**Passive two-legged walking robot for gait research**

**Who needs it and why**
- A university robotics laboratory studies how much of walking comes from the body alone.
- It needs a two-legged robot that walks down a gentle ramp with no motor and no control, started by a push of the hand.

**Walking**
- At least eight steps in a row from one push, on a slope of 3 to 4.5 degrees.
- Free to fall in any direction: no rails, boom or side supports.
- 0.6 to 1.0 s a step, so that eye and camera can follow.
- Stands unaided on a level floor between runs.
- The swing of the legs can be tuned between runs without dismantling them.
- A leg flung to the end of its travel in a stumble does no damage.

**Size and mass**
- The ramp is 3.6 m long and 600 mm wide. The robot is at most 450 mm wide and 1 m tall.
- At most 5.5 kg, so that one attendant can catch it.

**Measurements**
- The angle between the legs.
- The tilt of each leg over its foot, fore-and-aft and sideways.
- The ground force under each leg, by the laboratory's own six-axis sensors: 67 mm across, 25 mm high, four M3 threads on a 50 mm circle in each face, 6 m of cable. They are rated 100 N sideways, 200 N upright and 7 N m.
- The data logger stands beside the ramp, supplies 5 V and takes D-sub plugs. Cables must follow the robot down the whole ramp.

**Setting**
- Dry, indoors.

**Making**
- One robot a year, in a university workshop of general machinists.
- No tooling that only pays back over a series, and one technician for assembly.

## Design

## What the ramp gives and what the body must do

At the mass limit the robot weighs 5.5 × 9.81 = 54 N; I design for 4.27 kg, or 42 N. A 300 mm step down 4 degrees releases 42 × 0.3 × sin 4° = 0.9 J. That is all the energy there is, so joints must run lightly.

Step time sets the leg length. A uniform leg of 800 mm swings like a pendulum of 533 mm, which takes 0.73 s for half a cycle. A foot and sensor at the bottom slow it to an estimated 0.8 s. An 800 mm hip height also leaves room for wiring under 1 m.

## Getting a foot off the floor without a motor

| Choice | Taken | Rejected, and why |
|---|---|---|
| Foot clearance | Rigid legs; the body rocks sideways | Knees: one more joint a leg, and a latch to hold it straight under load |
| Sole | Flat, on a sprung ankle | Curved sole: stands alone only if its radius exceeds the centre of mass's height, about 330 mm, and still rocks |
| Ankle joint | Ball in a socket, with separate springs | Cross joint: two yokes and four bearings, and it still needs the springs. Rubber block: its pitch and roll cannot be set apart |
| Hip | Both legs on one shaft | Separate stub axles: their alignment depends on a frame |

The legs stand 100 mm apart. Ten degrees of rock about one ankle, which is 50 mm above the sole, lift the other foot's inner edge by 60 sin 10° − 50 (cos 10° − 1) = 11 mm. A toe tilted 4 degrees dips by 65 sin 4° = 4.5 mm, so it passes in mid-swing. A leg trailing by 10 degrees uses up all 11 mm; if trials show scuffing, the toe must be shortened.

## An ankle that rocks back

Springs stand 30 mm in front of, behind and outboard of the ball. Each gives 15 N/mm, so 15 × 30² = 13.5 N m/rad.

- **Sideways.** At 20 degrees of outward lean the weight pulls with 54 × (280 sin 20° − 50 cos 20°) = 2.6 N m. The outer spring returns 13.5 × 0.35 + 0.45 of preload = 5.2 N m.
- **Standing.** Toppling forward takes 54 × 0.28 = 15 N m/rad. Two ankles give at least 27.
- **Inward.** A domed rod rests on a bronze pad and stops the leg from leaning inward. The outer spring's preload, 15 N × 30 mm = 0.45 N m, holds the lifted sole against it. The dome is centred on the pitch axis, so pitch hardly alters the sole's roll: past 16 degrees the dome's edge takes over, with 0.03 mm of play.

The pitch springs are preloaded by only 1.5 mm and the roll spring by 1 mm. The ball then carries 75 N at rest and rubs with about 0.1 N m in greased acetal cups. Beyond 3 degrees of pitch one spring works alone, and the other rides on its pegs.

Springs cannot hold the foot's heading. A 3 mm hardened pin therefore crosses the ball, with a bronze roller on each end in an upright track. An estimated 2 N m of twist puts 2000 / 22.5 = 89 N on each roller.

Inside each spring a polyurethane buffer meets the lower peg at 20 degrees. Ball and neck stay free to 28 degrees, for full roll with full pitch.

## Feet 40 in, 130 out

The outer spring's 5.2 N m needs 5.2 / 42 N = 124 mm of foot outboard, or the sole tips before the ankle reaches its stop. I take 130. With 150, a robot of 4.8 kg tipping over the foot's outer edge would load the force sensor with 47 × 0.15 = 7.1 N m, and it is rated 7. Inboard, 40 mm leaves 20 mm between the feet. The sole is 130 mm long, so it rolls over heel or toe at 42 × 65 = 2.7 N m.

## One shaft, two free legs

Each 50 mm hip block turns on a 10 mm shaft in two 6000 bearings, 36 mm between centres. On one leg the rocking moment is 54 × 50 = 2.7 N m. With the weight itself that puts about 100 N on the busier bearing, and the moment puts 28 MPa in the shaft, whose steel yields at 900.

A potentiometer at each shaft end reads its leg against the shaft; together they give the angle between the legs. The shaft could drift to one leg's stop, so two light torsion springs, 0.37 N m/rad each, keep it midway.

Two 6 mm pins through the middle block run in arc slots in both hip blocks and meet buffers at 30 degrees. They work as a couple, so the bearings take little of the blow. An estimated 3.3 J gives 600 N a pin; with a 14 mm overhang that is about 400 MPa in hardened steel.

## Tuning by sliding mass

Two stainless discs, 0.5 kg a pair, clamp round each leg tube through rubber. They slide between 160 and 200 mm above the ball. Lowering them by 40 mm adds 3.3% to the leg's inertia and 1.8% to its weight's pull, so the swing slows by only 0.7%. In aluminium the same discs would weigh 0.17 kg.

## Ankle angles from four strings

Four resistive carbon-coated strings join foot and leg at each ankle's corners. Each slides through an electrode on the leg, and a rubber line keeps it taut at about 1 N. They add little friction and read both tilts.

## Pieces for a single robot

With one robot a year, nearly everything is bar, tube, plate or sheet on standard machines.

| Pieces | Material | Process | What it asks of the shape |
|---|---|---|---|
| Hip shaft | 42CrMo4, tempered | Turned, ground | One plain journal; spacers set positions |
| Hip blocks | Aluminium 6061 | Milled, bored | Both bearing seats in one bore |
| Middle block | Stainless 303 | Milled | Three parallel holes in one set-up |
| Leg tubes, tube ends | Aluminium 6061 | Sawn, turned | Same end piece at hip and ankle |
| Ankle base, spring plate | Aluminium 6061 | Milled | Blind hollows below for lightness |
| Ball stud, adjusters | 42CrMo4, plated | Turned | Round, with cross holes or a key socket |
| Ball socket, cups | Aluminium, acetal | Turned, milled | Cups slide in, so nothing closes their seat |
| Ballast discs | Stainless 303 | Turned, milled | Four identical discs |
| Foot plates, top brackets | Aluminium | Laser; one bend in the bracket | Flat outlines |
| Sensor plates | Acrylic | Laser | All holes through |
| Springs | Spring steel | Coiled | Ends held on pegs or by tangs |
| Boards | FR4 | Etched, soldered | Plugs for each leg |

Bearings, potentiometers, slit couplings, plugs, pins and screws are bought.

## Wires that must not steer it

Eight strings and two potentiometers give ten signals; with 5 V and ground that fills the tether's twelve-way plug. The plug sits above the middle block, and a clip on the block's rear takes the tether's pull. The force sensors keep their own cables, tied along the legs. The attendant carries the slack.

## Assembly and service

The middle block goes on the shaft first, then each hip block with its bearings, bracket and board. The legs are built on the bench: socket and base, sensor and foot, springs, spring plate, then tube and ballast. A cross pin at the top joins each leg to the hip. For a new spring or cup, the ballast comes off first, since it hangs over the key's way; a long key then reaches the force sensor's screws through openings in the upper plates.

## Check against the brief

| Target | Verdict |
|---|---|
| Eight steps, 3 to 4.5 degrees, no supports | To be tested |
| 0.6 to 1.0 s a step | To be tested; estimate 0.8 s |
| Stands unaided | Met by calculation: 27 against 15 N m/rad |
| Tuning without dismantling | Access met: two screws a leg. 40 mm of travel alters the swing's time by only 0.7%; heavier discs or more travel must be worked out |
| Stumble | To be tested; 400 MPa in the stop pins on an estimated blow |
| Width 450, height 1000 mm | Met: 360 over the feet, about 910 to the tether's bend |
| 5.5 kg | Met by calculation: adding up the pieces suggests 4.8 kg, above the design mass of 4.27, so it must be weighed |
| Leg angle, ankle tilts | Met for range, up to the stops at 30 degrees in the hips and 20 in the ankles; string accuracy to be tested |
| Ground force, within the sensors' ratings | Met when standing: upright 54 of 200 N, sideways 54 × sin 4.5° = 4 of 100 N; landing peaks to be tested. Moment not shown: if the robot tips slowly over a foot's outer edge at 4.8 kg, it is 47 × 0.13 = 6.1 N m of 7, but over an outer corner 47 × 0.145 = 6.8. At 5.5 kg they would be 7.0, with nothing to spare, and 7.8, so the robot must be weighed before release and the outer corners cut back |
| Cables, 3.6 m ramp | Met: with the logger at one end, 3.6 m along and 0.9 m up take 4.5 m of the 5 m tether. The 6 m sensor cables keep about 4.8 m beyond the robot; all end in D-sub plugs |

Still open: the widest steps may touch the roll buffers, and would then need more than 20 degrees of roll; a badly carried tether will disturb the gait, so a thinner one must be tried. Only the right leg has a ballast scale; the left is set by measuring until it gets its own.

design.py (build123d, millimetres) builds the pieces and their assembly, and ends with product, the parts list, where each made piece names the folder of its shop programs. Its other words: bodies: what moves as one, the first standing still; joins: how the copies of a body hold; joints: a tree, each at 0 in the pose drawn; stops: copies that meet at the end of a range; springs: their two ends; cables: drawn only; order: each copy with the way it comes from, and how far; show: about six seconds of the product at work; yearly: how many are made in a year; spec: the ratings, loads, sizes and flows of such a product; balances: it walks, flies, swims or balances. Part 1 of 3:

FILE: design.py
"""A passive walker with two rigid legs on one hip shaft, sprung ball ankles and flat feet.

x runs along the hip shaft to the robot's left, forward is -y. Of each pair of copies the right one comes first.
"""
from math import acos, asin, atan2, cos, degrees, radians, sin, sqrt, tan

from build123d import *


# ---- Skeleton and pose
LEG_LENGTH = 800
LEG_SPACING = 100
ANKLE_Z = 50                  # heights named _Z count from the sole, along the leg
STEP = 13.5
HIP_SWING = 30                # each way from the middle block, until the stop pins meet their buffers
ANKLE_SWING = 20              # in roll and in pitch, until a spring's seat meets the buffer inside its coils
ANKLE_CLEAR = 28              # ball, rollers and strings are free so far: full roll with full pitch, or a buffer squeezed by half

# ---- Shop standards
LEAD_IN = 0.5
EDGE = 0.3
SLIP = 0.03                   # off the shaft of a sliding fit
TIGHT, SOFT_TIGHT, RUBBER_TIGHT = 0.025, 0.08, 0.2                # on the shaft of a press fit, in metal, plastic and rubber
BONDED = 0.02                 # in the reamed hole of a bought pin, for retaining compound
PITCH = {2: 0.4, 3: 0.5, 4: 0.7, 6: 1, 8: 1.25}
CLEARANCE = {3: 3.4, 4: 4.5, 8: 9}
M3_BORE_D, M3_BORE_DEPTH = 6, 3.3
M3_SINK_D = 6.72              # ISO 10642 head
M3_DEPTH, M4_DEPTH = 8.5, 7.5
SHEET_T = 3

# ---- Foot
FOOT_IN, FOOT_OUT, FOOT_LENGTH, FOOT_CORNER = 40, 130, 130, 2     # further out, tipping over the edge would overload the force sensor
SOLE_T, SOLE_HOLE_D = 1, 7    # sponge rubber under the plate, open over the screws
SENSOR_D, SENSOR_H = 67, 25
SENSOR_FLANGE_D, SENSOR_FLANGE_H = 60, 4
SENSOR_CIRCLE, SENSOR_HOLE_DEPTH = 50, 9          # four M3 in each face of the force sensor
DOWEL_D, DOWEL_L, DOWEL_Y = 3, 10, 22
GLAND_D, GLAND_X, GLAND_L, GLAND_UP = 9, -36, 14, 12
SENSOR_Z = SOLE_T + SHEET_T
TAPE_SPAN, TAPE_W, TAPE_T = 44, 19, 0.3
GREEN_TAPE_H, RED_TAPE_H = 15, 26
TARGET_W, TARGET_X = 18, 118

# ---- Ankle
PLATE_W, PLATE_CORNER = 76, 4
BASE_T, SPRING_PLATE_T = 8, 10
BASE_Z = SENSOR_Z + SENSOR_H
BASE_TOP_Z = BASE_Z + BASE_T
SPRING_PLATE_Z = 99
PLATE_TOP_Z = SPRING_PLATE_Z + SPRING_PLATE_T
BALL_D, BALL_PLAY, BALL_FLAT_D = 16, 0.15, 6      # the springs draw the ball into its upper cup with 75 N at rest
NECK_D, NECK_TOP, NECK_FILLET = 7, 16, 1.5        # heights on the stud count from the ball's centre
STUD_COLLAR_D, STUD_SHOULDER, SHANK_D, SHANK_L = 11, 20.5, 8, 14
STUD_PIN_D, STUD_PIN_L, STUD_PIN_UP = 3, 16, 9    # across post and shank, above the shoulder
# A pin lies across the ball on the pitch axis, with a roller on each end in an upright track of the socket: the foot pitches and rolls, but cannot yaw
KEY_PIN_D, KEY_PIN_L = 3, 30
TRACK_W, TRACK_L, TRACK_R, TRACK_DEPTH = 6, 33.4, 2.6, 22.6
ROLLER_D, ROLLER_BORE_D, ROLLER_L = TRACK_W - 2 * SLIP, 3.05, 6.5
# The cups slide into the socket and lie on each other with end float, so nothing closes their seat on the ball.
CUP_D, CUP_H, CUP_MOUTH_D = 22, 10, 13.6          # greased acetal: 0.1 N m of friction, against 0.45 that levels the lifted foot
CUP_SLIP, CUP_FLOAT = 0.06, 0.05                  # off each cup's diameter and height
NOTCH_W, NOTCH_DEPTH = 6.5, 3.5                   # the rollers' way: notched where one rests, split where the other swings
CUP_PIN_IN, CUP_GROOVE_W = 9, 3.1                 # a pin between the cups keeps both from turning; it ends so far from the axis
SPIGOT_H = ANKLE_Z - CUP_H - BASE_TOP_Z
SOCKET_D, SOCKET_LIP, SOCKET_CHAMFER, SOCKET_CIRCLE = 36, 2, 2.5, 29
SOCKET_BORE_DEPTH = SPIGOT_H + 2 * CUP_H
SOCKET_H = SOCKET_BORE_DEPTH + SOCKET_LIP
SOCKET_DOWEL = (0, SOCKET_CIRCLE / 2)             # squares the tracks to the foot
DOWEL_SPOTS = [(0, -DOWEL_Y), (0, DOWEL_Y)]
RECESS = 2                    # depth of each pilot's seat
POST_D, POST_NOSE_D, POST_NOSE_L, POST_FLATS, POST_FLATS_L = 17, 13, 8, 14, 10
POST_SEAT_DEPTH, POST_SEAT_R = 3, 3.5             # takes the post by its flats before the springs press
POST_Z = ANKLE_Z + STUD_SHOULDER
POST_L = SPRING_PLATE_Z + POST_SEAT_DEPTH - POST_Z
POST_BORE_DEPTH = SHANK_L + 1
SPRING_RADIUS = 30
SPRING_D, SPRING_WIRE, SPRING_COILS = 14, 2.3, 12                 # 15 N/mm
# The springs only just press, so that the ball runs lightly. From 3 degrees of pitch one works alone, at 13.5 N m/rad.
# The other then rides on its pegs, which are both longer than its end play at full pitch.
PITCH_PRELOAD, ROLL_PRELOAD = 1.5, 1
SEAT_T, PEG_D, PEG_TIP_D, PEG_L, PEG_ROOT_L, STEM_D, STEM_L = 2, 9, 7, 10, 3, 6, 6
DOME_UP = PEG_L - PEG_TIP_D / 2                   # centre of the lower peg's round tip, above its flange
ADJUSTER_D, ADJUSTER_L, ADJUSTER_GAP, ADJUSTER_RELIEF_D, ADJUSTER_RELIEF_W = 6, 23, 1.5, 4.6, 2   # sets a spring's preload, by the gap either way
LOCK_NUT_AF, LOCK_NUT_H = 10, 9                   # DIN 6330 M6: a spanner takes it above the slider plate and the tube's flange
ADJUSTER_KEY, ADJUSTER_KEY_DEPTH, ADJUSTER_PILOT_D, ADJUSTER_PILOT_DEPTH = 3, 3, 3.1, 4.5
SPRING_Z = BASE_TOP_Z + SEAT_T
ADJUSTER_Z = SPRING_PLATE_Z - ADJUSTER_GAP
SPRING_L = ADJUSTER_Z - SEAT_T - SPRING_Z
# Each adjuster's peg reaches down inside its spring and ends in a buffer, which the lower peg's tip meets at full swing
BUMPER_L, BUMPER_STEM_D, BUMPER_STEM_L = 7, 4, 5
BUMPER_Z = ANKLE_Z + SPRING_RADIUS * sin(radians(ANKLE_SWING)) + (SPRING_Z + DOME_UP - ANKLE_Z) * cos(radians(ANKLE_SWING)) + PEG_TIP_D / 2
LONG_PEG_L = SPRING_Z + SPRING_L - BUMPER_Z - BUMPER_L
PITCH_SPOTS = [(0, -SPRING_RADIUS), (0, SPRING_RADIUS)]
ROLL_SPOT, ROD_SPOT = (SPRING_RADIUS, 0), (-SPRING_RADIUS, 0)
SPRING_SPOTS = [*PITCH_SPOTS, ROLL_SPOT]
PAD_D = 12
HOLLOW_D, HOLLOW_FLOOR, HOLLOW_GRID = 12, 2, (27, 58)             # eight in the underside of each plate lighten it
ROD_D, ROD_L, ROD_THREAD_L = 6, 81, 25
TOMMY_D, TOMMY_Z = 2.5, 40    # for the bar that sets the rod, and holds it while its nut is locked
ROD_TIP_R = ANKLE_Z - SPRING_Z                    # the tip is centred on the pitch axis, so pitch leaves the roll alone

# ---- String sensors
CLEAR_W, CLEAR_CORNER, CLEAR_T = 80, 2, 2
CLEAR_HOLE_D, CLEAR_LOBE_D = 43, 15               # the tube's flange lifts out through the upper plates
HEAD_WAY_W, KEY_WAY_W = 7, 5                      # for the force sensor's screws, and for their key from above
STRING_GRID, STRING_HOLE_D = 68, 5
SLIDER_GRID = STRING_GRID + 3                     # from its guide each string is kinked 16 degrees onto its sliding electrode, and presses with 0.3 N at rest
GUIDE_D, GUIDE_L, GUIDE_FLANGE_D, GUIDE_FLANGE_T = STRING_HOLE_D + SOFT_TIGHT, 5, 7, 1
PILLAR_GRID, PILLAR_D = 46, 6
PILLAR_Z = PLATE_TOP_Z + CLEAR_T
TENSIONER_Z = 171
PILLAR_L, PILLAR_THREAD_L = TENSIONER_Z - PILLAR_Z, 9.5
LINE_HOLE_D = 3
HOOK_GRID, HOOK_Z, HOOK_ROD_L, HOOK_TOP_Z = 60, 197, 45, 212      # light M3 posts for the rubber lines only: they are no handhold
CORNER_W, CORNER_H = 12, 15
CORNER_Z = BASE_TOP_Z + CLEAR_T
ELECTRODE_D, ELECTRODE_T, STRING_BORE_D = 7, 3, 1
TERMINAL_AF, TERMINAL_H, TERMINAL_BORE_D, TERMINAL_BORE_DEPTH, TERMINAL_SCREW_UP = 7, 6, 2.5, 4.5, 3.5
ELECTRODE_THREAD_L, ELECTRODE_RELIEF_D, ELECTRODE_RELIEF_W = 7.5, 2.3, 1.5
END_SLEEVE_D, END_SLEEVE_BORE_D, END_SLEEVE_L = 2, 1.7, 7         # DIN 46228 A, 1.5 mm2
SLIDER_NOSE_D, SLIDER_NOSE_L = 3.1, 1.4
SLIDER_LAND, SLIDER_FUNNEL = 0.3, 60              # the string touches one short land only; above it the bore opens as a funnel
FUNNEL_D = STRING_BORE_D + 2 * (SLIDER_NOSE_L + ELECTRODE_T - SLIDER_LAND) * tan(radians(SLIDER_FUNNEL / 2))
FERRULE_D, FERRULE_L, FERRULE_BORE_D, FERRULE_Z = 3, 10, 2.2, 137

# ---- Leg
BLOCK = 50
TUBE_D = 28
TUBE_WALL, TUBE_SEAT_D = 1.5, 25.2                # the wall bears the ballast's screws at their full 3 N m
FLANGE_D, FLANGE_T, FLANGE_CIRCLE = 42, 4, 35
PILOT_D, PLUG_L, PLUG_BORE_D = 25, 30, 21
PIN_D, PIN_IN = 4, 18                             # cross pin, from the tube's end
TUBE_Z = PLATE_TOP_Z + FLANGE_T
TUBE_L = LEG_LENGTH - BLOCK / 2 - FLANGE_T - TUBE_Z
DISC_D, DISC_T, DISC_GAP, DISC_GRID = 70, 10, 18, 40              # 500 g a pair in stainless steel
BALLAST_SETTING = 200         # above the ball; it is tuned between 160 and 200
BALLAST_Z = ANKLE_Z + BALLAST_SETTING
LINER_T, LINER_SQUEEZE, LINER_L, LINER_ARC = 1, 0.15, 74, 100
GROOVE_R = TUBE_D / 2 + LINER_T - LINER_SQUEEZE
MARKER_T, MARKER_ARC, MARKER_Z, MARKER_L = 0.5, 60, 225, 130
TICK_STEP, TICK_L, TICK_W, TICK_DEPTH = 10, 5, 0.15, 0.3
TIE_W, TIE_T, TIE_REACH, TIE_HEAD = 4.8, 1.3, 112, (7, 5.5, 8)
TIE_ZS = ((372, 607), (390, 583))                 # right leg, left leg
BUNDLE_X, BUNDLE_R = 16.5, 5.5                    # room for two cables in each tie

# ---- Hip
BEARING_BORE, BEARING_D, BEARING_W, RING_D = 10, 26, 8, 15.1      # 6000-2Z
LIP_T, LIP_D = 3, 22
BEARING_X = BLOCK / 2 - LIP_T                     # outer face of each bearing, from the leg's axis
CLIP_T, CLIP_GROOVE_D, CLIP_GROOVE_W = 1.2, 27.2, 1.3             # DIN 472 26 x 1.2
JOURNAL_D = BEARING_BORE - 0.01                   # g6: bearings and middle block slide on by hand
SPACER_D, SPACER_BORE_D, OUTER_SLEEVE_D = 14, BEARING_BORE + 0.1, BEARING_D - 0.1
SLEEVE_L = 2 * (BEARING_X - BEARING_W)
MIDDLE_W, MIDDLE_DEPTH, MIDDLE_UP, MIDDLE_DOWN = 28, 52, 8, 22
MIDDLE_REAR = MIDDLE_DEPTH / 2
# Two pins through the middle block, before and behind the shaft, run in arc slots of each hip block, with a buffer in each end of each slot.
STOP_D, STOP_L, STOP_RADIUS = 6, 65, 20
STOP_SLOT_W, STOP_SLOT_DEPTH, STOP_SLOT_ARC = 7.5, 8.5, 64
STOP_SPOTS = [(STOP_RADIUS, 0), (-STOP_RADIUS, 0)]                # (y, z)
BUFFER_W, BUFFER_T, BUFFER_HEEL_D = 6, 10, STOP_SLOT_W - 0.1      # narrower than its slot, so that it can bulge
BUFFER_NOSE = HIP_SWING + degrees(asin(STOP_D / 2 / STOP_RADIUS))
# Two equal torsion springs, one to each leg, keep the shaft midway between the legs: both potentiometers have their zero there.
# Each gives 0.37 N m/rad, against the 10.7 of a leg's own weight, and is slack when the legs stand side by side
COIL_WIRE, COIL_D, COIL_PITCH, COIL_TURNS = 1.6, 18, 2, 3         # turns from tang to tang
TANG_RADIUS, TANG_L, TANG_BEND_R, TANG_HOLE_D, TANG_HOLE_DEPTH = 18, 5, 2, 1.65, 6  # straight under the shaft
HIP_GAP = (LEG_SPACING - BLOCK - MIDDLE_W) / 2
TETHER_CLIP_T, TETHER_CLIP_W, TETHER_CLIP_X, TETHER_CLIP_Z = 1, 8, 8.5, -8
TOP_POCKET_W, TOP_POCKET_DEPTH = 25, 9            # lightens the hip block under its bracket
HIP_SPACER_L = LEG_SPACING / 2 - BEARING_X - MIDDLE_W / 2
JOURNAL_END, THREAD_END, SHAFT_END = 73.5, 80, 86                 # from the middle
SHAFT_THREAD_D, SHAFT_PITCH, SHAFT_RELIEF_D, SHAFT_RELIEF_W = 8, 1, 6.6, 2
SPINDLE_D, FLAT_DEPTH, MIDDLE_FLAT_W, END_FLAT_L = 4, 0.5, 8, 5
COUPLING_D, COUPLING_L, COUPLING_X, COUPLING_SCREW_IN = 10, 14, 81, 2.5
TOP_T, TOP_IN, TOP_OUT, TOP_W, TOP_CORNER, TOP_GRID = 2, 35, 51, 64, 2, (20, 34)
TAB_W, TAB_DOWN, BEND_R, RELIEF_W, RELIEF_L = 38, 27, 2, 2, 6
POT_W, POT_L, POT_BUSH_D, POT_BUSH_L, POT_PITCH, POT_HOLE_D = 13, 9, 7, 5, 0.75, 7.7      # the hole lets it be centred on the coupling
POT_SPINDLE_L, POT_NUT_AF, POT_NUT_T, POT_LUG_L = 11.5, 10, 2, 4

# ---- Boards and plugs
BOARD_T, BOARD_CORNER, BOARD_HOLE_D, XH_HOLE_D, HEADER_HOLE_D = 1.6, 1.5, 3.2, 0.95, 1
LEG_BOARD_W, LEG_BOARD_GRID, LEG_BOARD_THREAD_L = 48, 38, 6
POCKET_L, POCKET_W, POCKET_DEPTH, POCKET_R = 29, 28, 8, 3.5       # room for the leads behind the board
XH_PITCH, XH_END, XH_W, XH_H, XH_ROW, XH_WALL, XH_FLOOR, XH_MATED = 2.5, 2.45, 5.75, 7, 0.525, 0.8, 2, 9.8     # JST XH
LEAD_W, LEAD_L = 0.64, 3.4
LINK_WAYS, ANKLE_WAYS, POT_WAYS, STRING_WAYS = 7, 6, 3, 9
LINK_AT, ANKLE_AT, POT_AT = (0, 4), (-5.6, -4), (9.4, -4)
ANKLE_BOARD_W, ANKLE_BOARD_L, ANKLE_BOARD_Y = 39, 17, 31.5        # on the tensioner plate, behind the tube
ANKLE_BOARD_SCREWS = [(-15, -4), (15, -4)]
OUTLET_AT, STRINGS_AT, TAIL_SLOT_W = (0, -4), (0, 3.5), 3
JUNCTION_W, JUNCTION_L, JUNCTION_LINK_Y = 26, 46, 18
STANDOFF_Y, STANDOFF_L, STANDOFF_AF, STANDOFF_THREAD_L = 10, 25, 5.5, 6
JUNCTION_UP = MIDDLE_UP + STANDOFF_L
HEADER_WAYS, HEADER_PITCH, HEADER_L, HEADER_W, HEADER_H, HEADER_WALL, HEADER_FLOOR = 6, 2.54, 22.9, 8.9, 9, 1.2, 2.5     # DIN 41651, 2 x 6
SHELL_L, SHELL_W, SHELL_TOP = 18, 13, 31
BOOT_D, BOOT_RISE, BOOT_BEND, BOOT_BULB_D, BOOT_TURN = 12, 10, 22, 22, 150
BOOT_WALL = 1.5
WRAP_T, BUNDLE_WRAP_L = 1.5, 58
SENSOR_CABLE_D, TETHER_D, HARNESS_D, LINK_D, WIRE_D, STRING_D, LINE_D = 5, 5, 3, 3, 1.1, 0.5, 1.2
LOGGER_PLUG = (32, 40, 15)
SLACK_AT, SLACK_R, SLACK_PITCH, SLACK_TURNS = (410, 530), 200, 18, 3      # the cables' spare length lies coiled on the floor

UP = (Align.CENTER, Align.CENTER, Align.MIN)
DOWN = (Align.CENTER, Align.CENTER, Align.MAX)


def square(side, other=None):
    """The four corners of a centred pattern."""
    return [(i * side / 2, j * (other or side) / 2) for i, j in ((-1, -1), (1, -1), (1, 1), (-1, 1))]


def diagonal(circle):
    """Four places on a bolt circle, half-way between the axes."""
    return square(circle / sqrt(2))


def tapped(d, depth):
    """A blind tapped hole at each of the current locations, drilled three pitches deeper."""
    Hole(d / 2, depth)
    Hole((d - PITCH[d]) / 2, depth + 3 * PITCH[d])


def rims(part, d, z, axis=Axis.Z):
    """The round edges of diameter d at z along the axis."""
    return part.edges().filter_by(GeomType.CIRCLE).filter_by(lambda e: abs(2 * e.radius - d) < 1e-3).filter_by_position(axis, z - 1e-3, z + 1e-3)


def half_section(*points):
    """A sketch of (radius, z) corners, to revolve about Z."""
    with BuildSketch(Plane.XZ) as section:
        Polygon(*points, align=None)
    return section.sketch


def wrapped_section(inside_d, thickness, arc):
    """The section of a strip that lies round the leg's tube, centred on +x."""
    reach, half = inside_d, radians(arc / 2)
    with BuildSketch() as section:
        Circle(inside_d / 2 + thickness)
        Circle(inside_d / 2, mode=Mode.SUBTRACT)
        Polygon((0, 0), (reach * cos(half), -reach * sin(half)), (reach * cos(half), reach * sin(half)), align=None, mode=Mode.INTERSECT)
    return section.sketch


def ring(outside_d, bore_d, length, edge=EDGE):
    with BuildPart() as piece:
        Cylinder(outside_d / 2, length, align=UP)
        Hole(bore_d / 2)
        if edge:
            chamfer(piece.edges().filter_by(GeomType.CIRCLE), edge)
    return piece.part


# ---------------------------------------------------------------- Foot
def make_foot_plate():
    with BuildPart() as plate:
        with BuildSketch():
            with Locations(((FOOT_OUT - FOOT_IN) / 2, 0)):
                RectangleRounded(FOOT_IN + FOOT_OUT, FOOT_LENGTH, FOOT_CORNER)
        extrude(amount=SHEET_T)
        with Locations(Rot(180, 0, 0)), Locations(*diagonal(SENSOR_CIRCLE)):
            CounterSinkHole(CLEARANCE[3] / 2, M3_SINK_D / 2, counter_sink_angle=90)
    return plate.part


def make_sole():
    with BuildPart() as sole:
        with BuildSketch():
            with Locations(((FOOT_OUT - FOOT_IN) / 2, 0)):
                RectangleRounded(FOOT_IN + FOOT_OUT, FOOT_LENGTH, FOOT_CORNER)
            with Locations(*diagonal(SENSOR_CIRCLE)):
                Circle(SOLE_HOLE_D / 2, mode=Mode.SUBTRACT)
        extrude(amount=SOLE_T)
    return sole.part


def make_force_sensor():
    """Its cable leaves along the rim, toward -y."""
    with BuildPart() as sensor:
        Cylinder(SENSOR_D / 2, SENSOR_H - SENSOR_FLANGE_H, align=UP)
        chamfer(sensor.edges().filter_by(GeomType.CIRCLE), 1)
        Cylinder(SENSOR_FLANGE_D / 2, SENSOR_H, align=UP)
        with BuildSketch(Plane.XZ), Locations((GLAND_X, GLAND_UP)):
            Circle(GLAND_D / 2)
        extrude(amount=GLAND_L / 2, both=True)
        with Locations(Pos(Z=SENSOR_H), Rot(180, 0, 0)), Locations(*diagonal(SENSOR_CIRCLE)):
            Hole(1.5, SENSOR_HOLE_DEPTH)
        with Locations((0, 0, SENSOR_H)), PolarLocations(DOWEL_Y, 4):
            Hole(DOWEL_D / 2, DOWEL_L / 2 + 1)
    return sensor.part


def make_cable_tape(height):
    """A length of vinyl tape stuck over the sensor's cable, which runs along x."""
    foot, crown = TAPE_SPAN / 2, 5
    with BuildPart() as tape:
        with BuildSketch(Plane.YZ):
            for lift, mode in ((0, Mode.ADD), (-TAPE_T, Mode.SUBTRACT)):
                Polygon((-foot + 6 - lift, lift), (foot - 6 + lift, lift), (crown + lift, height + lift), (-crown - lift, height + lift), align=None, mode=mode)
            with Locations((-foot + 3.5, 0), (foot - 3.5, 0)):
                Rectangle(7, TAPE_T, align=(Align.CENTER, Align.MIN))
        extrude(amount=TAPE_W / 2, both=True)
    return tape.part


def make_foot_target():
    """The tag that a camera follows the foot by."""
    with BuildPart() as target:
        Box(TARGET_W, TARGET_W, TAPE_T, align=UP)
    return target.part


# ---------------------------------------------------------------- Ankle
HOLLOWS = square(*HOLLOW_GRID) + square(*HOLLOW_GRID[::-1])


def make_ankle_base():
    with BuildPart() as base:
        with BuildSketch():
            RectangleRounded(PLATE_W, PLATE_W, PLATE_CORNER)
        extrude(amount=BASE_T)
        with Locations((0, 0, BASE_T)):
            Cylinder((CUP_D - SLIP) / 2, SPIGOT_H, align=UP)      # centres the socket and carries the lower cup
        chamfer(rims(base, CUP_D - SLIP, BASE_T + SPIGOT_H), LEAD_IN)
        with Locations(*SPRING_SPOTS, ROD_SPOT):
            Hole(STEM_D / 2)
        with Locations(*square(STRING_GRID)):
            Hole(CLEARANCE[3] / 2)
        with Locations(*DOWEL_SPOTS, SOCKET_DOWEL):
            Hole(DOWEL_D / 2)
        with Locations((0, 0, BASE_T)), Locations(*diagonal(SENSOR_CIRCLE)):
            CounterBoreHole(CLEARANCE[3] / 2, M3_BORE_D / 2, M3_BORE_DEPTH)
        with Locations(Rot(180, 0, 0)), Locations(*diagonal(SOCKET_CIRCLE)):
            CounterBoreHole(CLEARANCE[3] / 2, M3_BORE_D / 2, M3_BORE_DEPTH)
        with Locations(Rot(180, 0, 0)), Locations(*HOLLOWS):
            Hole(HOLLOW_D / 2, BASE_T - HOLLOW_FLOOR)
    return base.part


def mouth_radius(above_ball):
    """The socket's mouth is the cone that the ball's neck would sweep with the buffers squeezed."""
    tilt = radians(ANKLE_CLEAR)
    return above_ball * tan(tilt) + NECK_D / 2 / cos(tilt)


def make_ball_socket():
    with BuildPart() as socket:
        revolve(half_section((CUP_D / 2, 0), (SOCKET_D / 2, 0), (SOCKET_D / 2, SOCKET_H), (mouth_radius(CUP_H + SOCKET_LIP), SOCKET_H),
                             (mouth_radius(CUP_H), SOCKET_BORE_DEPTH), (CUP_D / 2, SOCKET_BORE_DEPTH)), Axis.Z)
        chamfer(rims(socket, SOCKET_D, SOCKET_H), SOCKET_CHAMFER)
        chamfer(rims(socket, CUP_D, 0) + rims(socket, SOCKET_D, 0), LEAD_IN)
        with BuildSketch():
            RectangleRounded(TRACK_L, TRACK_W, TRACK_R)
        extrude(amount=TRACK_DEPTH, mode=Mode.SUBTRACT)
        with Locations(Rot(180, 0, 0)), Locations(*diagonal(SOCKET_CIRCLE)):
            tapped(3, M3_DEPTH)
        with Locations(Pos(*SOCKET_DOWEL) * Rot(180, 0, 0)):
            Hole(DOWEL_D / 2, DOWEL_L / 2 + 1)
        with Locations(Pos(0, -SOCKET_D / 2, SPIGOT_H + CUP_H) * Rot(90, 0, 0)):
            Hole(DOWEL_D / 2, SOCKET_D / 2)
    return socket.part


def make_ball_cup():
    """Half of the socket's lining, with the ball's centre at its origin. It is split toward -x; the groove along y takes the pin, and holds grease."""
    top, tilt = CUP_H - CUP_FLOAT, radians(ANKLE_CLEAR)
    throat = (CUP_MOUTH_D / 2 - mouth_radius(0)) / tan(tilt)
    with BuildPart() as cup:
        revolve(half_section((CUP_MOUTH_D / 2, 0), ((CUP_D - CUP_SLIP) / 2, 0), ((CUP_D - CUP_SLIP) / 2, top), (mouth_radius(top), top), (CUP_MOUTH_D / 2, throat)), Axis.Z)
        chamfer(rims(cup, CUP_D - CUP_SLIP, 0) + rims(cup, CUP_D - CUP_SLIP, top), EDGE)
        Sphere((BALL_D + BALL_PLAY) / 2, mode=Mode.SUBTRACT)
        Box(2 * CUP_D, NOTCH_W, 2 * NOTCH_DEPTH, mode=Mode.SUBTRACT)
        Box(CUP_D, NOTCH_W, CUP_H, align=(Align.MAX, Align.CENTER, Align.MIN), mode=Mode.SUBTRACT)
        Box(CUP_GROOVE_W, 2 * CUP_D, CUP_GROOVE_W, mode=Mode.SUBTRACT)
    return cup.part


def make_ball_stud():
    """Both cross holes lie along x."""
    ball, neck, collar, shank = BALL_D / 2, NECK_D / 2, STUD_COLLAR_D / 2, (SHANK_D - SLIP) / 2
    pole, root, top = -sqrt(ball**2 - (BALL_FLAT_D / 2) ** 2), sqrt(ball**2 - neck**2), STUD_SHOULDER + SHANK_L
    with BuildPart() as stud:
        with BuildSketch(Plane.XZ) as section:
            with BuildLine():
                ThreePointArc((BALL_FLAT_D / 2, pole), (ball, 0), (neck, root))
                Polyline((neck, root), (neck, NECK_TOP), (collar, NECK_TOP + collar - neck), (collar, STUD_SHOULDER), (shank, STUD_SHOULDER),
                         (shank, top), (0, top), (0, pole), (BALL_FLAT_D / 2, pole))
            make_face()
            fillet(section.vertices().filter_by(lambda v: abs(v.X - neck) < 1e-6), NECK_FILLET)
        revolve(axis=Axis.Z)
        chamfer(rims(stud, 2 * shank, top), 2 * LEAD_IN)
        with Locations(Rot(0, 90, 0)):
            Hole((KEY_PIN_D + BONDED) / 2)
        with Locations(Pos(Z=STUD_SHOULDER + STUD_PIN_UP) * Rot(0, 90, 0)):
            Hole(STUD_PIN_D / 2)
    return stud.part


def make_key_roller():
    return ring(ROLLER_D, ROLLER_BORE_D, ROLLER_L)


def make_ankle_post():
    """Bored from below for the ball stud, and tapped M8 from above for the draw screw."""
    radius, bore = (POST_D - SLIP) / 2, SHANK_D / 2
    with BuildPart() as post:
        revolve(half_section((bore, 0), (POST_NOSE_D / 2, 0), (radius, POST_NOSE_L), (radius, POST_L), (bore, POST_L)), Axis.Z)
        chamfer(rims(post, 2 * radius, POST_L) + rims(post, SHANK_D, 0), LEAD_IN)
        with Locations(*[(0, side * ((POST_FLATS - SLIP) / 2 + 2), POST_L) for side in (-1, 1)]):
            Box(POST_D, 4, POST_FLATS_L, align=DOWN, mode=Mode.SUBTRACT)
        with Locations(Pos(Z=STUD_PIN_UP) * Rot(0, 90, 0)):
            Hole(STUD_PIN_D / 2)
    return post.part


def make_spring_plate():
    with BuildPart() as plate:
        with BuildSketch():
            RectangleRounded(PLATE_W, PLATE_W, PLATE_CORNER)
        extrude(amount=SPRING_PLATE_T)
        with BuildSketch():
            RectangleRounded(POST_D, POST_FLATS, POST_SEAT_R)
        extrude(amount=POST_SEAT_DEPTH, mode=Mode.SUBTRACT)
        chamfer(plate.faces().sort_by(Axis.Z)[0].inner_wires()[0].edges(), LEAD_IN)
        Hole(CLEARANCE[8] / 2)
        with Locations((0, 0, SPRING_PLATE_T)):
            Hole(PILOT_D / 2, RECESS)
        chamfer(rims(plate, PILOT_D, SPRING_PLATE_T), EDGE)
        with Locations(*SPRING_SPOTS):
            Hole(ADJUSTER_D / 2)                                  # M6
        with Locations(ROD_SPOT):
            Hole(ROD_D / 2)                                       # M6
        with Locations(*diagonal(FLANGE_CIRCLE)):
            Hole(1.5)                                             # M3
        with Locations(*square(PILLAR_GRID)):
            Hole(CLEARANCE[3] / 2)
        with Locations(*diagonal(SENSOR_CIRCLE)):
            Hole(KEY_WAY_W / 2)
        with Locations(*square(STRING_GRID)):
            Hole(STRING_HOLE_D / 2)
        with Locations(Rot(180, 0, 0)), Locations(*HOLLOWS):
            Hole(HOLLOW_D / 2, SPRING_PLATE_T - HOLLOW_FLOOR)
    return plate.part


def make_spring():
    return ring(SPRING_D, SPRING_D - 2 * SPRING_WIRE, SPRING_L, edge=0)


make_pitch_spring = make_roll_spring = make_spring


def seat_outline():
    """Flange and peg of a spring's seat, up to where the peg has narrowed, so that the coils can bend."""
    return [(0, 0), (SPRING_D / 2, 0), (SPRING_D / 2, SEAT_T), (PEG_D / 2, SEAT_T), (PEG_D / 2, SEAT_T + PEG_ROOT_L), (PEG_TIP_D / 2, SEAT_T + DOME_UP)]


def make_spring_seat():
    with BuildPart() as seat:
        with BuildSketch(Plane.XZ):
            with BuildLine():
                Polyline((0, SEAT_T + PEG_L), *seat_outline())
                CenterArc((0, SEAT_T + DOME_UP), PEG_TIP_D / 2, 0, 90)
            make_face()
        revolve(axis=Axis.Z)
        Cylinder((STEM_D + TIGHT) / 2, STEM_L, align=DOWN)
        chamfer(rims(seat, STEM_D + TIGHT, -STEM_L), LEAD_IN)
    return seat.part


def make_spring_adjuster():
    """A spring's upper seat, on an M6 stem that a hexagon key turns from above. Its long peg carries the buffer, and bears the coils where they bow."""
    tip = SEAT_T + LONG_PEG_L
    with BuildPart() as adjuster:
        revolve(half_section(*seat_outline(), (PEG_TIP_D / 2, tip), (0, tip)), Axis.Z)
        with Locations((0, 0, tip)):
            Hole(BUMPER_STEM_D / 2, BUMPER_STEM_L + 1)
        chamfer(rims(adjuster, BUMPER_STEM_D, tip), EDGE)
        Cylinder(ADJUSTER_RELIEF_D / 2, ADJUSTER_RELIEF_W, align=DOWN)
        with Locations((0, 0, -ADJUSTER_RELIEF_W)):
            Cylinder(ADJUSTER_D / 2, ADJUSTER_L - ADJUSTER_RELIEF_W, align=DOWN)
        chamfer(rims(adjuster, ADJUSTER_D, -ADJUSTER_L), 0.7)
        with Locations(Pos(Z=-ADJUSTER_L) * Rot(180, 0, 0)):
            Hole(ADJUSTER_PILOT_D / 2, ADJUSTER_PILOT_DEPTH)
        extrude(key_socket(ADJUSTER_KEY, -ADJUSTER_L), amount=ADJUSTER_KEY_DEPTH, mode=Mode.SUBTRACT)
    return adjuster.part


def make_ankle_buffer():
    with BuildPart() as buffer:
        Cylinder(PEG_TIP_D / 2, BUMPER_L, align=UP)
        Cylinder((BUMPER_STEM_D + RUBBER_TIGHT) / 2, BUMPER_STEM_L, align=DOWN)
        chamfer(rims(buffer, BUMPER_STEM_D + RUBBER_TIGHT, -BUMPER_STEM_L), LEAD_IN)
    return buffer.part


def make_stop_pad():
    with BuildPart() as pad:
        Cylinder(PAD_D / 2, SEAT_T, align=UP)
        Cylinder((STEM_D + TIGHT) / 2, STEM_L, align=DOWN)
        chamfer(rims(pad, STEM_D + TIGHT, -STEM_L) + rims(pad, PAD_D, SEAT_T), LEAD_IN)
    return pad.part


def make_level_rod():
    """A one-way stop on the inner side: it keeps the lifted sole level, and leaves its pad when the leg leans outward."""
    radius = ROD_D / 2
    rise = ROD_TIP_R - sqrt(ROD_TIP_R**2 - radius**2)
    with BuildPart() as rod:
        with BuildSketch(Plane.XZ):
            with BuildLine():
                RadiusArc((0, 0), (radius, rise), -ROD_TIP_R)
                Polyline((radius, rise), (radius, ROD_L), (0, ROD_L), (0, 0))
            make_face()
        revolve(axis=Axis.Z)
        chamfer(rims(rod, ROD_D, ROD_L), 0.7)
        with Locations(Pos(Z=TOMMY_Z) * Rot(0, 90, 0)):
            Hole(TOMMY_D / 2)
    return rod.part


# ---------------------------------------------------------------- String sensors
def clear_plan(way_w, lobes=True):
    """The outline of the clear plates: open over the socket or flange and the force sensor's screws, and with lobes over the springs and the rod."""
    with BuildSketch() as plan:
        RectangleRounded(CLEAR_W, CLEAR_W, CLEAR_CORNER)
        Circle(CLEAR_HOLE_D / 2, mode=Mode.SUBTRACT)
        for angle in (45, 135):
            SlotCenterToCenter(SENSOR_CIRCLE, way_w, rotation=angle, mode=Mode.SUBTRACT)
        for angle in (0, 90) if lobes else ():
            SlotCenterToCenter(2 * SPRING_RADIUS, CLEAR_LOBE_D, rotation=angle, mode=Mode.SUBTRACT)
    return plan.sketch


def make_anchor_plate():
    """Lies on the ankle base."""
    with BuildPart() as plate:
        with BuildSketch():
            add(clear_plan(HEAD_WAY_W))
            with Locations(*square(STRING_GRID)):
                Circle(CLEARANCE[3] / 2, mode=Mode.SUBTRACT)
        extrude(amount=CLEAR_T)
    return plate.part


def make_slider_plate():
    """Lies on the spring plate, and insulates the sliding electrodes from it."""
    with BuildPart() as plate:
        with BuildSketch():
            add(clear_plan(KEY_WAY_W))
            with Locations(*square(SLIDER_GRID), *square(PILLAR_GRID)):
                Circle(CLEARANCE[3] / 2, mode=Mode.SUBTRACT)
        extrude(amount=CLEAR_T)
    return plate.part


def make_tensioner_plate():
    """The two slots take the soldered tails under the ankle board."""
    with BuildPart() as plate:
        with BuildSketch():
            add(clear_plan(KEY_WAY_W, lobes=False))
            with Locations(*square(PILLAR_GRID), *square(HOOK_GRID)):
                Circle(CLEARANCE[3] / 2, mode=Mode.SUBTRACT)
            with Locations(*square(STRING_GRID)):
                Circle(LINE_HOLE_D / 2, mode=Mode.SUBTRACT)
            with Locations((0, ANKLE_BOARD_Y)):
                with Locations(*ANKLE_BOARD_SCREWS):
                    Circle(CLEARANCE[3] / 2, mode=Mode.SUBTRACT)
                for ways, (x, y) in ((ANKLE_WAYS, OUTLET_AT), (STRING_WAYS, STRINGS_AT)):
                    with Locations((x, y + XH_ROW)):
                        SlotCenterToCenter((ways - 1) * XH_PITCH, TAIL_SLOT_W, mode=Mode.SUBTRACT)
        extrude(amount=SHEET_T)
    return plate.part


def make_pillar():
    with BuildPart() as pillar:
        Cylinder(PILLAR_D / 2, PILLAR_L, align=UP)
        chamfer(pillar.edges().filter_by(GeomType.CIRCLE), EDGE)
        with Locations(Pos(Z=PILLAR_L), Rot(180, 0, 0)):
            tapped(3, PILLAR_THREAD_L)
    return pillar.part


def make_corner_block():
    """Insulates the string's foot end. Tapped M3 right through."""
    with BuildPart() as block:
        with BuildSketch():
            RectangleRounded(CORNER_W, CORNER_W, CLEAR_CORNER)
        extrude(amount=CORNER_H)
        Hole(1.5)
    return block.part


def make_foot_electrode():
    """A screw terminal: an M2 set screw from +y pinches the sleeve that holds the string's end and the ground wires."""
    with BuildPart() as electrode:
        extrude(key_socket(TERMINAL_AF, 0), amount=TERMINAL_H)
        Cylinder(ELECTRODE_RELIEF_D / 2, ELECTRODE_RELIEF_W, align=DOWN)
        with Locations((0, 0, -ELECTRODE_RELIEF_W)):
            Cylinder(1.5, ELECTRODE_THREAD_L - ELECTRODE_RELIEF_W, align=DOWN)
        chamfer(rims(electrode, 3, -ELECTRODE_THREAD_L), 0.4)
        with Locations((0, 0, TERMINAL_H)):
            Hole(TERMINAL_BORE_D / 2, TERMINAL_BORE_DEPTH)
        with Locations(Pos(0, TERMINAL_AF / 2, TERMINAL_SCREW_UP) * Rot(-90, 0, 0)):
            Hole(1, TERMINAL_AF / 2)
    return electrode.part


def make_end_sleeve():
    return ring(END_SLEEVE_D, END_SLEEVE_BORE_D, END_SLEEVE_L, edge=0)


def make_string_guide():
    """Keeps the string off the spring plate, and holds its kink whatever the ankle does."""
    with BuildPart() as guide:
        Cylinder(GUIDE_D / 2, GUIDE_L, align=UP)
        Cylinder(GUIDE_FLANGE_D / 2, GUIDE_FLANGE_T, align=DOWN)
        chamfer(rims(guide, GUIDE_D, GUIDE_L), LEAD_IN)
        Hole(STRING_BORE_D / 2)
    return guide.part


def make_sliding_electrode():
    """The land is at the nose's tip, where the string is kinked. The lead is soldered to the collar's rim."""
    with BuildPart() as electrode:
        Cylinder(ELECTRODE_D / 2, ELECTRODE_T, align=UP)
        Cylinder(SLIDER_NOSE_D / 2, SLIDER_NOSE_L, align=DOWN)
        chamfer(rims(electrode, SLIDER_NOSE_D, -SLIDER_NOSE_L), EDGE)
        with Locations((0, 0, ELECTRODE_T)):
            CounterSinkHole(STRING_BORE_D / 2, FUNNEL_D / 2, counter_sink_angle=SLIDER_FUNNEL)
    return electrode.part


def make_ferrule():
    """The string's upper electrode: it takes string, rubber line and lead in one crimp."""
    return ring(FERRULE_D, FERRULE_BORE_D, FERRULE_L, edge=0)


# ---------------------------------------------------------------- Leg
def make_tube_end():
    """The same piece at the hip and at the ankle, with its flange's seat on z = 0."""
    with BuildPart() as end:
        Cylinder(FLANGE_D / 2, FLANGE_T, align=UP)
        Cylinder((TUBE_SEAT_D - SLIP) / 2, FLANGE_T + PLUG_L, align=UP)
        Cylinder((PILOT_D - SLIP) / 2, RECESS - LEAD_IN, align=DOWN)
        Hole(PLUG_BORE_D / 2)
        chamfer(rims(end, TUBE_SEAT_D - SLIP, FLANGE_T + PLUG_L), 2 * LEAD_IN)
        chamfer(rims(end, PILOT_D - SLIP, LEAD_IN - RECESS) + rims(end, FLANGE_D, 0) + rims(end, FLANGE_D, FLANGE_T), EDGE)
        with Locations(*diagonal(FLANGE_CIRCLE)):
            Hole(CLEARANCE[3] / 2)
        with Locations(Pos(Z=FLANGE_T + PIN_IN) * Rot(90, 0, 0)):
            Hole(PIN_D / 2)
    return end.part


def make_leg_tube():
    with BuildPart() as tube:
        Cylinder(TUBE_D / 2, TUBE_L, align=UP)
        Hole(TUBE_D / 2 - TUBE_WALL)
        with Locations(Pos(Z=TUBE_L), Rot(180, 0, 0)):
            Hole(TUBE_SEAT_D / 2, PLUG_L + 1)
        chamfer(rims(tube, TUBE_SEAT_D, 0) + rims(tube, TUBE_SEAT_D, TUBE_L), EDGE)
        with Locations(*[Pos(Z=z) * Rot(90, 0, 0) for z in (PIN_IN, TUBE_L - PIN_IN)]):
            Hole(PIN_D / 2)
    return tube.part


DISC_CLEAR, DISC_TAPPED = square(DISC_GRID)[0::2], square(DISC_GRID)[1::2]


def make_ballast_disc():
    """The grooved face is z = 0. Face to face, the clearance holes of one disc meet the M4 holes of the other."""
    with BuildPart() as disc:
        Cylinder(DISC_D / 2, DISC_T, align=UP)
        chamfer(disc.edges().filter_by(GeomType.CIRCLE), LEAD_IN)
        with Locations(Pos(Z=-DISC_GAP / 2) * Rot(90, 0, 0)):
            Hole(GROOVE_R)
        with Locations(*DISC_CLEAR):
            Hole(CLEARANCE[4] / 2)
        with Locations(*DISC_TAPPED):
            Hole(2)
    return disc.part


def make_liner():
    with BuildPart() as liner:
        extrude(wrapped_section(TUBE_D, LINER_T, LINER_ARC), amount=LINER_L / 2, both=True)
    return liner.part


TICKS = range(TICK_STEP, MARKER_L, TICK_STEP)


def make_marker_strip():
    """The scale that the ballast is set by."""
    with BuildPart() as strip:
        extrude(wrapped_section(TUBE_D, MARKER_T, MARKER_ARC), amount=MARKER_L)
        tick = wrapped_section(TUBE_D + 2 * (MARKER_T - TICK_DEPTH), 1, 360 * TICK_L / (3.14 * TUBE_D))
        extrude([Pos(Z=z) * tick.face() for z in TICKS], amount=TICK_W / 2, both=True, mode=Mode.SUBTRACT)
    return strip.part


def make_cable_tie():
    """Drawn up round the tube and two cables, with its tail left on along +x."""
    tube = TUBE_D / 2
    turn = acos((tube - BUNDLE_R) / BUNDLE_X)
    with BuildPart() as tie:
        with BuildSketch():
            for more, mode in ((TIE_T, Mode.ADD), (0, Mode.SUBTRACT)):
                big, small = tube + more, BUNDLE_R + more
                Circle(big, mode=mode)
                with Locations((BUNDLE_X, 0)):
                    Circle(small, mode=mode)
                Polygon((big * cos(turn), big * sin(turn)), (big * cos(turn), -big * sin(turn)), (BUNDLE_X + small * cos(turn), -small * sin(turn)),
                        (BUNDLE_X + small * cos(turn), small * sin(turn)), align=None, mode=mode)
            with Locations((BUNDLE_X + BUNDLE_R + 1, 0)):
                Rectangle(TIE_REACH - BUNDLE_X - BUNDLE_R - 1, TIE_T, align=(Align.MIN, Align.CENTER))
        extrude(amount=TIE_W / 2, both=True)
        with Locations((BUNDLE_X + BUNDLE_R + 0.3 + TIE_HEAD[0] / 2, 0, 0)):
            Box(*TIE_HEAD)
    return tie.part


# ---------------------------------------------------------------- Hip
def polar(radius, angle):
    return radius * cos(radians(angle)), radius * sin(radians(angle))


def make_hip_block():
    """The right leg's. Both bearing seats are one bore, open outboard, toward -x; the inboard face has the stop pins' slots and the spring's hole."""
    half = BLOCK / 2
    with BuildPart() as block:
        Box(BLOCK, BLOCK, BLOCK)
        chamfer(block.edges(), LEAD_IN)
        with Locations(Pos(X=-half) * Rot(0, -90, 0)):
            Hole(LIP_D / 2)
            Hole(BEARING_D / 2, BLOCK - LIP_T)
        with Locations(Pos(X=-BEARING_X - CLIP_GROOVE_W / 2) * Rot(0, 90, 0)):
            Cylinder(CLIP_GROOVE_D / 2, CLIP_GROOVE_W, mode=Mode.SUBTRACT)
        chamfer(rims(block, BEARING_D, -half, Axis.X) + rims(block, LIP_D, half, Axis.X), LEAD_IN)
        with Locations(Pos(Z=-half) * Rot(180, 0, 0)):
            Hole(PILOT_D / 2, RECESS)
            with Locations(*diagonal(FLANGE_CIRCLE)):
                tapped(3, M3_DEPTH)
        chamfer(rims(block, PILOT_D, -half), EDGE)
        with Locations((0, 0, half)), Locations(*square(*TOP_GRID)):
            tapped(4, M4_DEPTH)
        with BuildSketch(Plane.XY.offset(half)):
            RectangleRounded(POCKET_L, TOP_POCKET_W, POCKET_R)
        extrude(amount=-TOP_POCKET_DEPTH, mode=Mode.SUBTRACT)
        with BuildSketch(Plane.YZ.offset(half)):
            for middle in (0, 180):
                with BuildLine(mode=Mode.PRIVATE):
                    sweep_arc = CenterArc((0, 0), STOP_RADIUS, middle - STOP_SLOT_ARC, 2 * STOP_SLOT_ARC)
                SlotArc(sweep_arc, STOP_SLOT_W)
        extrude(amount=STOP_SLOT_DEPTH, dir=(-1, 0, 0), mode=Mode.SUBTRACT)
        with Locations(Pos(half, 0, -TANG_RADIUS) * Rot(0, 90, 0)):
            Hole(TANG_HOLE_D / 2, TANG_HOLE_DEPTH)
        with BuildSketch(Plane.XZ.offset(half)):
            RectangleRounded(POCKET_L, POCKET_W, POCKET_R)
        extrude(amount=-POCKET_DEPTH, mode=Mode.SUBTRACT)
        with Locations(Plane.XZ.offset(half)), Locations(*square(LEG_BOARD_GRID)):
            tapped(3, LEG_BOARD_THREAD_L)
    return block.part


def make_left_hip_block():
    right = make_hip_block()
    with BuildPart() as block:
        mirror(right, about=Plane.YZ)
    return block.part


def make_hip_buffer():
    """Curved about the shaft, which is its z axis. Only its round heel is bonded, in the slot's end."""
    with BuildPart() as buffer:
        with BuildSketch():
            Circle(STOP_RADIUS + BUFFER_W / 2)
            Circle(STOP_RADIUS - BUFFER_W / 2, mode=Mode.SUBTRACT)
            Polygon((0, 0), polar(2 * STOP_RADIUS, BUFFER_NOSE), polar(2 * STOP_RADIUS, STOP_SLOT_ARC), align=None, mode=Mode.INTERSECT)
            with Locations(polar(STOP_RADIUS, STOP_SLOT_ARC)):
                Circle(BUFFER_HEEL_D / 2)
        extrude(amount=BUFFER_T)
    return buffer.part


COIL_LEG_TURN = degrees(acos(COIL_D / 2 / TANG_RADIUS))           # from a tang to where its straight leg meets the coil
COIL_ARC = 360 * COIL_TURNS - 2 * COIL_LEG_TURN - STEP


def spring_corners():
    """The centring spring's line: the first tang's tip and corner, the coil's two ends, the second tang's corner and tip. z = 0 is the middle block's face."""
    low = (HIP_GAP - COIL_PITCH * COIL_ARC / 360) / 2
    return [Vector(*polar(radius, angle), z) for radius, angle, z in (
        (TANG_RADIUS, 0, -TANG_L), (TANG_RADIUS, 0, low), (COIL_D / 2, -COIL_LEG_TURN, low),
        (COIL_D / 2, STEP + COIL_LEG_TURN, HIP_GAP - low), (TANG_RADIUS, STEP, HIP_GAP - low), (TANG_RADIUS, STEP, HIP_GAP + TANG_L))]


def make_centring_spring():
    """Wound left-handed; it floats round the hip spacer on its two tangs."""
    corners = spring_corners()
    with BuildPart() as spring:
        with BuildLine(mode=Mode.PRIVATE) as coil:
            Helix(COIL_PITCH, corners[3].Z - corners[2].Z, COIL_D / 2, lefthand=True)
        with BuildLine() as path:
            FilletPolyline(*corners[:3], radius=TANG_BEND_R)
            add(Pos(Z=corners[2].Z) * Rot(0, 0, -COIL_LEG_TURN) * coil.edge())
            FilletPolyline(*corners[3:], radius=TANG_BEND_R)
        with BuildSketch(Plane(corners[0])):
            Circle(COIL_WIRE / 2)
        sweep(path=path.wire())
    return spring.part

def make_hip_shaft():
    """Along z. The flats for the three set screws face +y."""
    half = [(JOURNAL_D / 2, JOURNAL_END - LEAD_IN), (JOURNAL_D / 2 - LEAD_IN, JOURNAL_END), (SHAFT_RELIEF_D / 2, JOURNAL_END),
            (SHAFT_RELIEF_D / 2, JOURNAL_END + SHAFT_RELIEF_W), (SHAFT_THREAD_D / 2, JOURNAL_END + SHAFT_RELIEF_W), (SHAFT_THREAD_D / 2, THREAD_END - 0.7),
            (SHAFT_THREAD_D / 2 - 0.7, THREAD_END), ((SPINDLE_D - SLIP) / 2, THREAD_END), ((SPINDLE_D - SLIP) / 2, SHAFT_END - EDGE),
            ((SPINDLE_D - SLIP) / 2 - EDGE, SHAFT_END), (0, SHAFT_END)]
    with BuildPart() as shaft:
        revolve(half_section(*[(r, -z) for r, z in half[::-1]], *half), Axis.Z)
        with Locations((0, BEARING_BORE / 2, 0)):
            Box(BEARING_BORE, 2 * FLAT_DEPTH, MIDDLE_FLAT_W, mode=Mode.SUBTRACT)
        with Locations((0, SPINDLE_D / 2, -SHAFT_END), (0, SPINDLE_D / 2, SHAFT_END)):
            Box(SPINDLE_D, 2 * FLAT_DEPTH, 2 * END_FLAT_L, mode=Mode.SUBTRACT)
    return shaft.part


def make_middle_block():
    with BuildPart() as block:
        with Locations((0, 0, MIDDLE_UP)):
            Box(MIDDLE_W, MIDDLE_DEPTH, MIDDLE_UP + MIDDLE_DOWN, align=DOWN)
        chamfer(block.edges().filter_by(Axis.X, reverse=True), LEAD_IN)
        with Locations(Rot(0, 90, 0)):
            Hole(BEARING_BORE / 2)
        chamfer(rims(block, BEARING_BORE, -MIDDLE_W / 2, Axis.X) + rims(block, BEARING_BORE, MIDDLE_W / 2, Axis.X), LEAD_IN)
        with Locations(*[Pos(0, *spot) * Rot(0, 90, 0) for spot in STOP_SPOTS]):
            Hole((STOP_D + BONDED) / 2)
        with Locations(*[Pos(side * MIDDLE_W / 2, 0, -TANG_RADIUS) * Rot(0, side * 90, 0) for side in (-1, 1)]):
            Hole(TANG_HOLE_D / 2, TANG_HOLE_DEPTH)
        with Locations(Pos(Z=-MIDDLE_DOWN) * Rot(180, 0, 0)):
            Hole(2, MIDDLE_DOWN)                                  # M4 set screw
        with Locations(Pos(TETHER_CLIP_X, MIDDLE_REAR, TETHER_CLIP_Z) * Rot(-90, 0, 0)):
            tapped(3, M3_DEPTH)
        with Locations((0, 0, MIDDLE_UP)), Locations(*STANDOFF_SPOTS):
            tapped(3, M3_DEPTH)
    return block.part


STANDOFF_SPOTS = [(6, -STANDOFF_Y), (-6, STANDOFF_Y)]


def make_hip_spacer():
    return ring(SPACER_D, SPACER_BORE_D, HIP_SPACER_L)


def make_inner_sleeve():
    return ring(SPACER_D, SPACER_BORE_D, SLEEVE_L)


def make_end_spacer():
    return ring(SPACER_D, SPACER_BORE_D, LIP_T)


def make_outer_sleeve():
    return ring(OUTER_SLEEVE_D, LIP_D, SLEEVE_L)


def top_plan():
    """The bracket's flat top, up to the start of its bend."""
    with BuildSketch() as plan:
        with Locations(((TOP_OUT - TOP_IN) / 2, 0)):
            RectangleRounded(TOP_IN + TOP_OUT, TOP_W, TOP_CORNER)
        with Locations((TOP_OUT - TOP_T - BEND_R, 0)):
            Rectangle(TOP_OUT, TAB_W, align=(Align.MIN, Align.CENTER), mode=Mode.SUBTRACT)
        with Locations((TOP_OUT, -(TAB_W + RELIEF_W) / 2), (TOP_OUT, (TAB_W + RELIEF_W) / 2)):
            SlotOverall(2 * RELIEF_L, RELIEF_W, mode=Mode.SUBTRACT)
        with Locations(*square(*TOP_GRID)):
            Circle(CLEARANCE[4] / 2, mode=Mode.SUBTRACT)
    return plan.sketch


def make_top_bracket():
    """Lies on the hip block with its underside on z = 0; the tab hangs outboard and carries the potentiometer."""
    bend_x, drop = TOP_OUT - TOP_T - BEND_R, BLOCK / 2 + TAB_DOWN
    with BuildPart() as bracket:
        extrude(top_plan(), amount=TOP_T)
        with BuildSketch(Plane.XZ):
            with Locations((bend_x, -BEND_R)):
                Circle(BEND_R + TOP_T)
                Circle(BEND_R, mode=Mode.SUBTRACT)
                Rectangle(10, 10, align=Align.MIN, mode=Mode.INTERSECT)
            with Locations((TOP_OUT, -BEND_R)):
                Rectangle(TOP_T, drop - BEND_R, align=Align.MAX)
        extrude(amount=TAB_W / 2, both=True)
        fillet(bracket.edges().filter_by(Axis.X).group_by(Axis.Z)[0], TOP_CORNER)
        with Locations(Pos(TOP_OUT, 0, -BLOCK / 2) * Rot(0, 90, 0)):
            Hole(POT_HOLE_D / 2, 2 * TOP_T)
    return bracket.part


def xh_leads(ways, at=(0, 0)):
    """Where the leads of a JST XH header stand when its housing is centred at that place."""
    return [(at[0] + (k - (ways - 1) / 2) * XH_PITCH, at[1] + XH_ROW) for k in range(ways)]


HEADER_LEADS = [((k - (HEADER_WAYS - 1) / 2) * HEADER_PITCH, row * HEADER_PITCH / 2) for k in range(HEADER_WAYS) for row in (-1, 1)]
JUNCTION_LINKS = [(0, -JUNCTION_LINK_Y), (0, JUNCTION_LINK_Y)]


def make_leg_board():
    with BuildPart() as board:
        with BuildSketch():
            RectangleRounded(LEG_BOARD_W, LEG_BOARD_W, BOARD_CORNER)
            with Locations(*square(LEG_BOARD_GRID)):
                Circle(BOARD_HOLE_D / 2, mode=Mode.SUBTRACT)
            with Locations(*xh_leads(LINK_WAYS, LINK_AT), *xh_leads(ANKLE_WAYS, ANKLE_AT), *xh_leads(POT_WAYS, POT_AT)):
                Circle(XH_HOLE_D / 2, mode=Mode.SUBTRACT)
        extrude(amount=BOARD_T)
    return board.part


def make_ankle_board():
    with BuildPart() as board:
        with BuildSketch():
            RectangleRounded(ANKLE_BOARD_W, ANKLE_BOARD_L, BOARD_CORNER)
            with Locations(*ANKLE_BOARD_SCREWS):
                Circle(BOARD_HOLE_D / 2, mode=Mode.SUBTRACT)
            with Locations(*xh_leads(ANKLE_WAYS, OUTLET_AT), *xh_leads(STRING_WAYS, STRINGS_AT)):
                Circle(XH_HOLE_D / 2, mode=Mode.SUBTRACT)
        extrude(amount=BOARD_T)
    return board.part


def make_junction_board():
    with BuildPart() as board:
        with BuildSketch():
            RectangleRounded(JUNCTION_W, JUNCTION_L, BOARD_CORNER)
            with Locations(*STANDOFF_SPOTS):
                Circle(BOARD_HOLE_D / 2, mode=Mode.SUBTRACT)
            with Locations(*HEADER_LEADS):
                Circle(HEADER_HOLE_D / 2, mode=Mode.SUBTRACT)
            with Locations(*[lead for at in JUNCTION_LINKS for lead in xh_leads(LINK_WAYS, at)]):
                Circle(XH_HOLE_D / 2, mode=Mode.SUBTRACT)
        extrude(amount=BOARD_T)
    return board.part


# ---------------------------------------------------------------- Bought units
def make_inner_ring():
    return ring(RING_D, BEARING_BORE, BEARING_W)


def make_outer_ring():
    return ring(BEARING_D, RING_D + 0.6, BEARING_W)


def make_circlip():
    with BuildPart() as clip:
        with BuildSketch():
            Circle(CLIP_GROOVE_D / 2)
            with Locations((0, -0.5)):
                Circle(LIP_D / 2 + 0.3, mode=Mode.SUBTRACT)
            with Locations((-4.5, -10.3), (4.5, -10.3)):
                Circle(2.1)
                Circle(0.8, mode=Mode.SUBTRACT)
            Rectangle(5, CLIP_GROOVE_D, align=(Align.CENTER, Align.MAX), mode=Mode.SUBTRACT)
        extrude(amount=CLIP_T)
    return clip.part


def make_coupling():
    """A slit coupling, which takes up the offset between shaft and spindle."""
    with BuildPart() as coupling:
        Cylinder(COUPLING_D / 2, COUPLING_L, align=UP)
        Hole(SPINDLE_D / 2)
        chamfer(coupling.edges().filter_by(GeomType.CIRCLE), EDGE)
        with Locations(*[Pos(Z=COUPLING_L / 2 + k - 1.5) * Rot(0, 0, angle) * Pos(X=2) for k, angle in enumerate((0, 180, 90, 270))]):
            Box(COUPLING_D, COUPLING_D, 0.4, mode=Mode.SUBTRACT)
        with Locations(*[Pos(0, COUPLING_D / 2, z) * Rot(-90, 0, 0) for z in COUPLING_SCREWS]):
            Hole(1, COUPLING_D / 2)
    return coupling.part


COUPLING_SCREWS = (COUPLING_SCREW_IN, COUPLING_L - COUPLING_SCREW_IN)


def make_pot_case():
    """The mounting face is z = 0, the bush points to -z and the three lugs to +x."""
    with BuildPart() as case:
        with BuildSketch():
            RectangleRounded(POT_W, POT_W, 2)
        extrude(amount=POT_L)
        Cylinder(POT_BUSH_D / 2, POT_BUSH_L, align=DOWN)
        with Locations((POT_W / 2, 0, POT_L / 2)), GridLocations(0, 3.5, 1, 3):
            Box(2 * POT_LUG_L, 1.5, 0.5)
        with Locations((0, 0, POT_L - 2)):
            Cylinder(SPINDLE_D / 2 + SLIP, POT_L + POT_BUSH_L, align=DOWN, mode=Mode.SUBTRACT)
    return case.part


def make_pot_spindle():
    with BuildPart() as spindle:
        with Locations((0, 0, -POT_SPINDLE_L)):
            Cylinder((SPINDLE_D - SLIP) / 2, POT_SPINDLE_L + POT_L - 2.1, align=UP)
        chamfer(rims(spindle, SPINDLE_D - SLIP, -POT_SPINDLE_L), EDGE)
        with Locations((0, SPINDLE_D / 2, -POT_SPINDLE_L)):
            Box(SPINDLE_D, 2 * FLAT_DEPTH, 2 * END_FLAT_L, mode=Mode.SUBTRACT)
    return spindle.part


def xh_length(ways):
    return (ways - 1) * XH_PITCH + 2 * XH_END


def xh_keys(ways):
    return [(side * (ways - 1) * XH_PITCH / 2, (XH_W - XH_WALL) / 2, XH_FLOOR) for side in (-1, 1)]


def make_xh_socket(ways):
    with BuildPart() as socket:
        Box(xh_length(ways), XH_W, XH_H, align=UP)
        with Locations((0, 0, XH_FLOOR)):
            Box(xh_length(ways) - 2 * XH_WALL, XH_W - 2 * XH_WALL, XH_H, align=UP, mode=Mode.SUBTRACT)
        with Locations(*xh_keys(ways)):
            Box(1.2, XH_WALL, XH_H, align=UP, mode=Mode.SUBTRACT)
        with Locations(*xh_leads(ways)):
            Box(LEAD_W, LEAD_W, LEAD_L, align=DOWN)
    return socket.part


def make_xh_plug(ways):
    with BuildPart() as plug:
        with Locations((0, 0, XH_FLOOR)):
            Box(xh_length(ways) - 2 * XH_WALL, XH_W - 2 * XH_WALL + TIGHT, XH_MATED - XH_FLOOR, align=UP)
        with Locations(*xh_keys(ways)):
            Box(1, XH_WALL, XH_MATED - XH_FLOOR, align=UP)
        with Locations((0, 0, XH_MATED)):
            Box(xh_length(ways), XH_W - 2 * XH_WALL, 1, align=DOWN)
    return plug.part
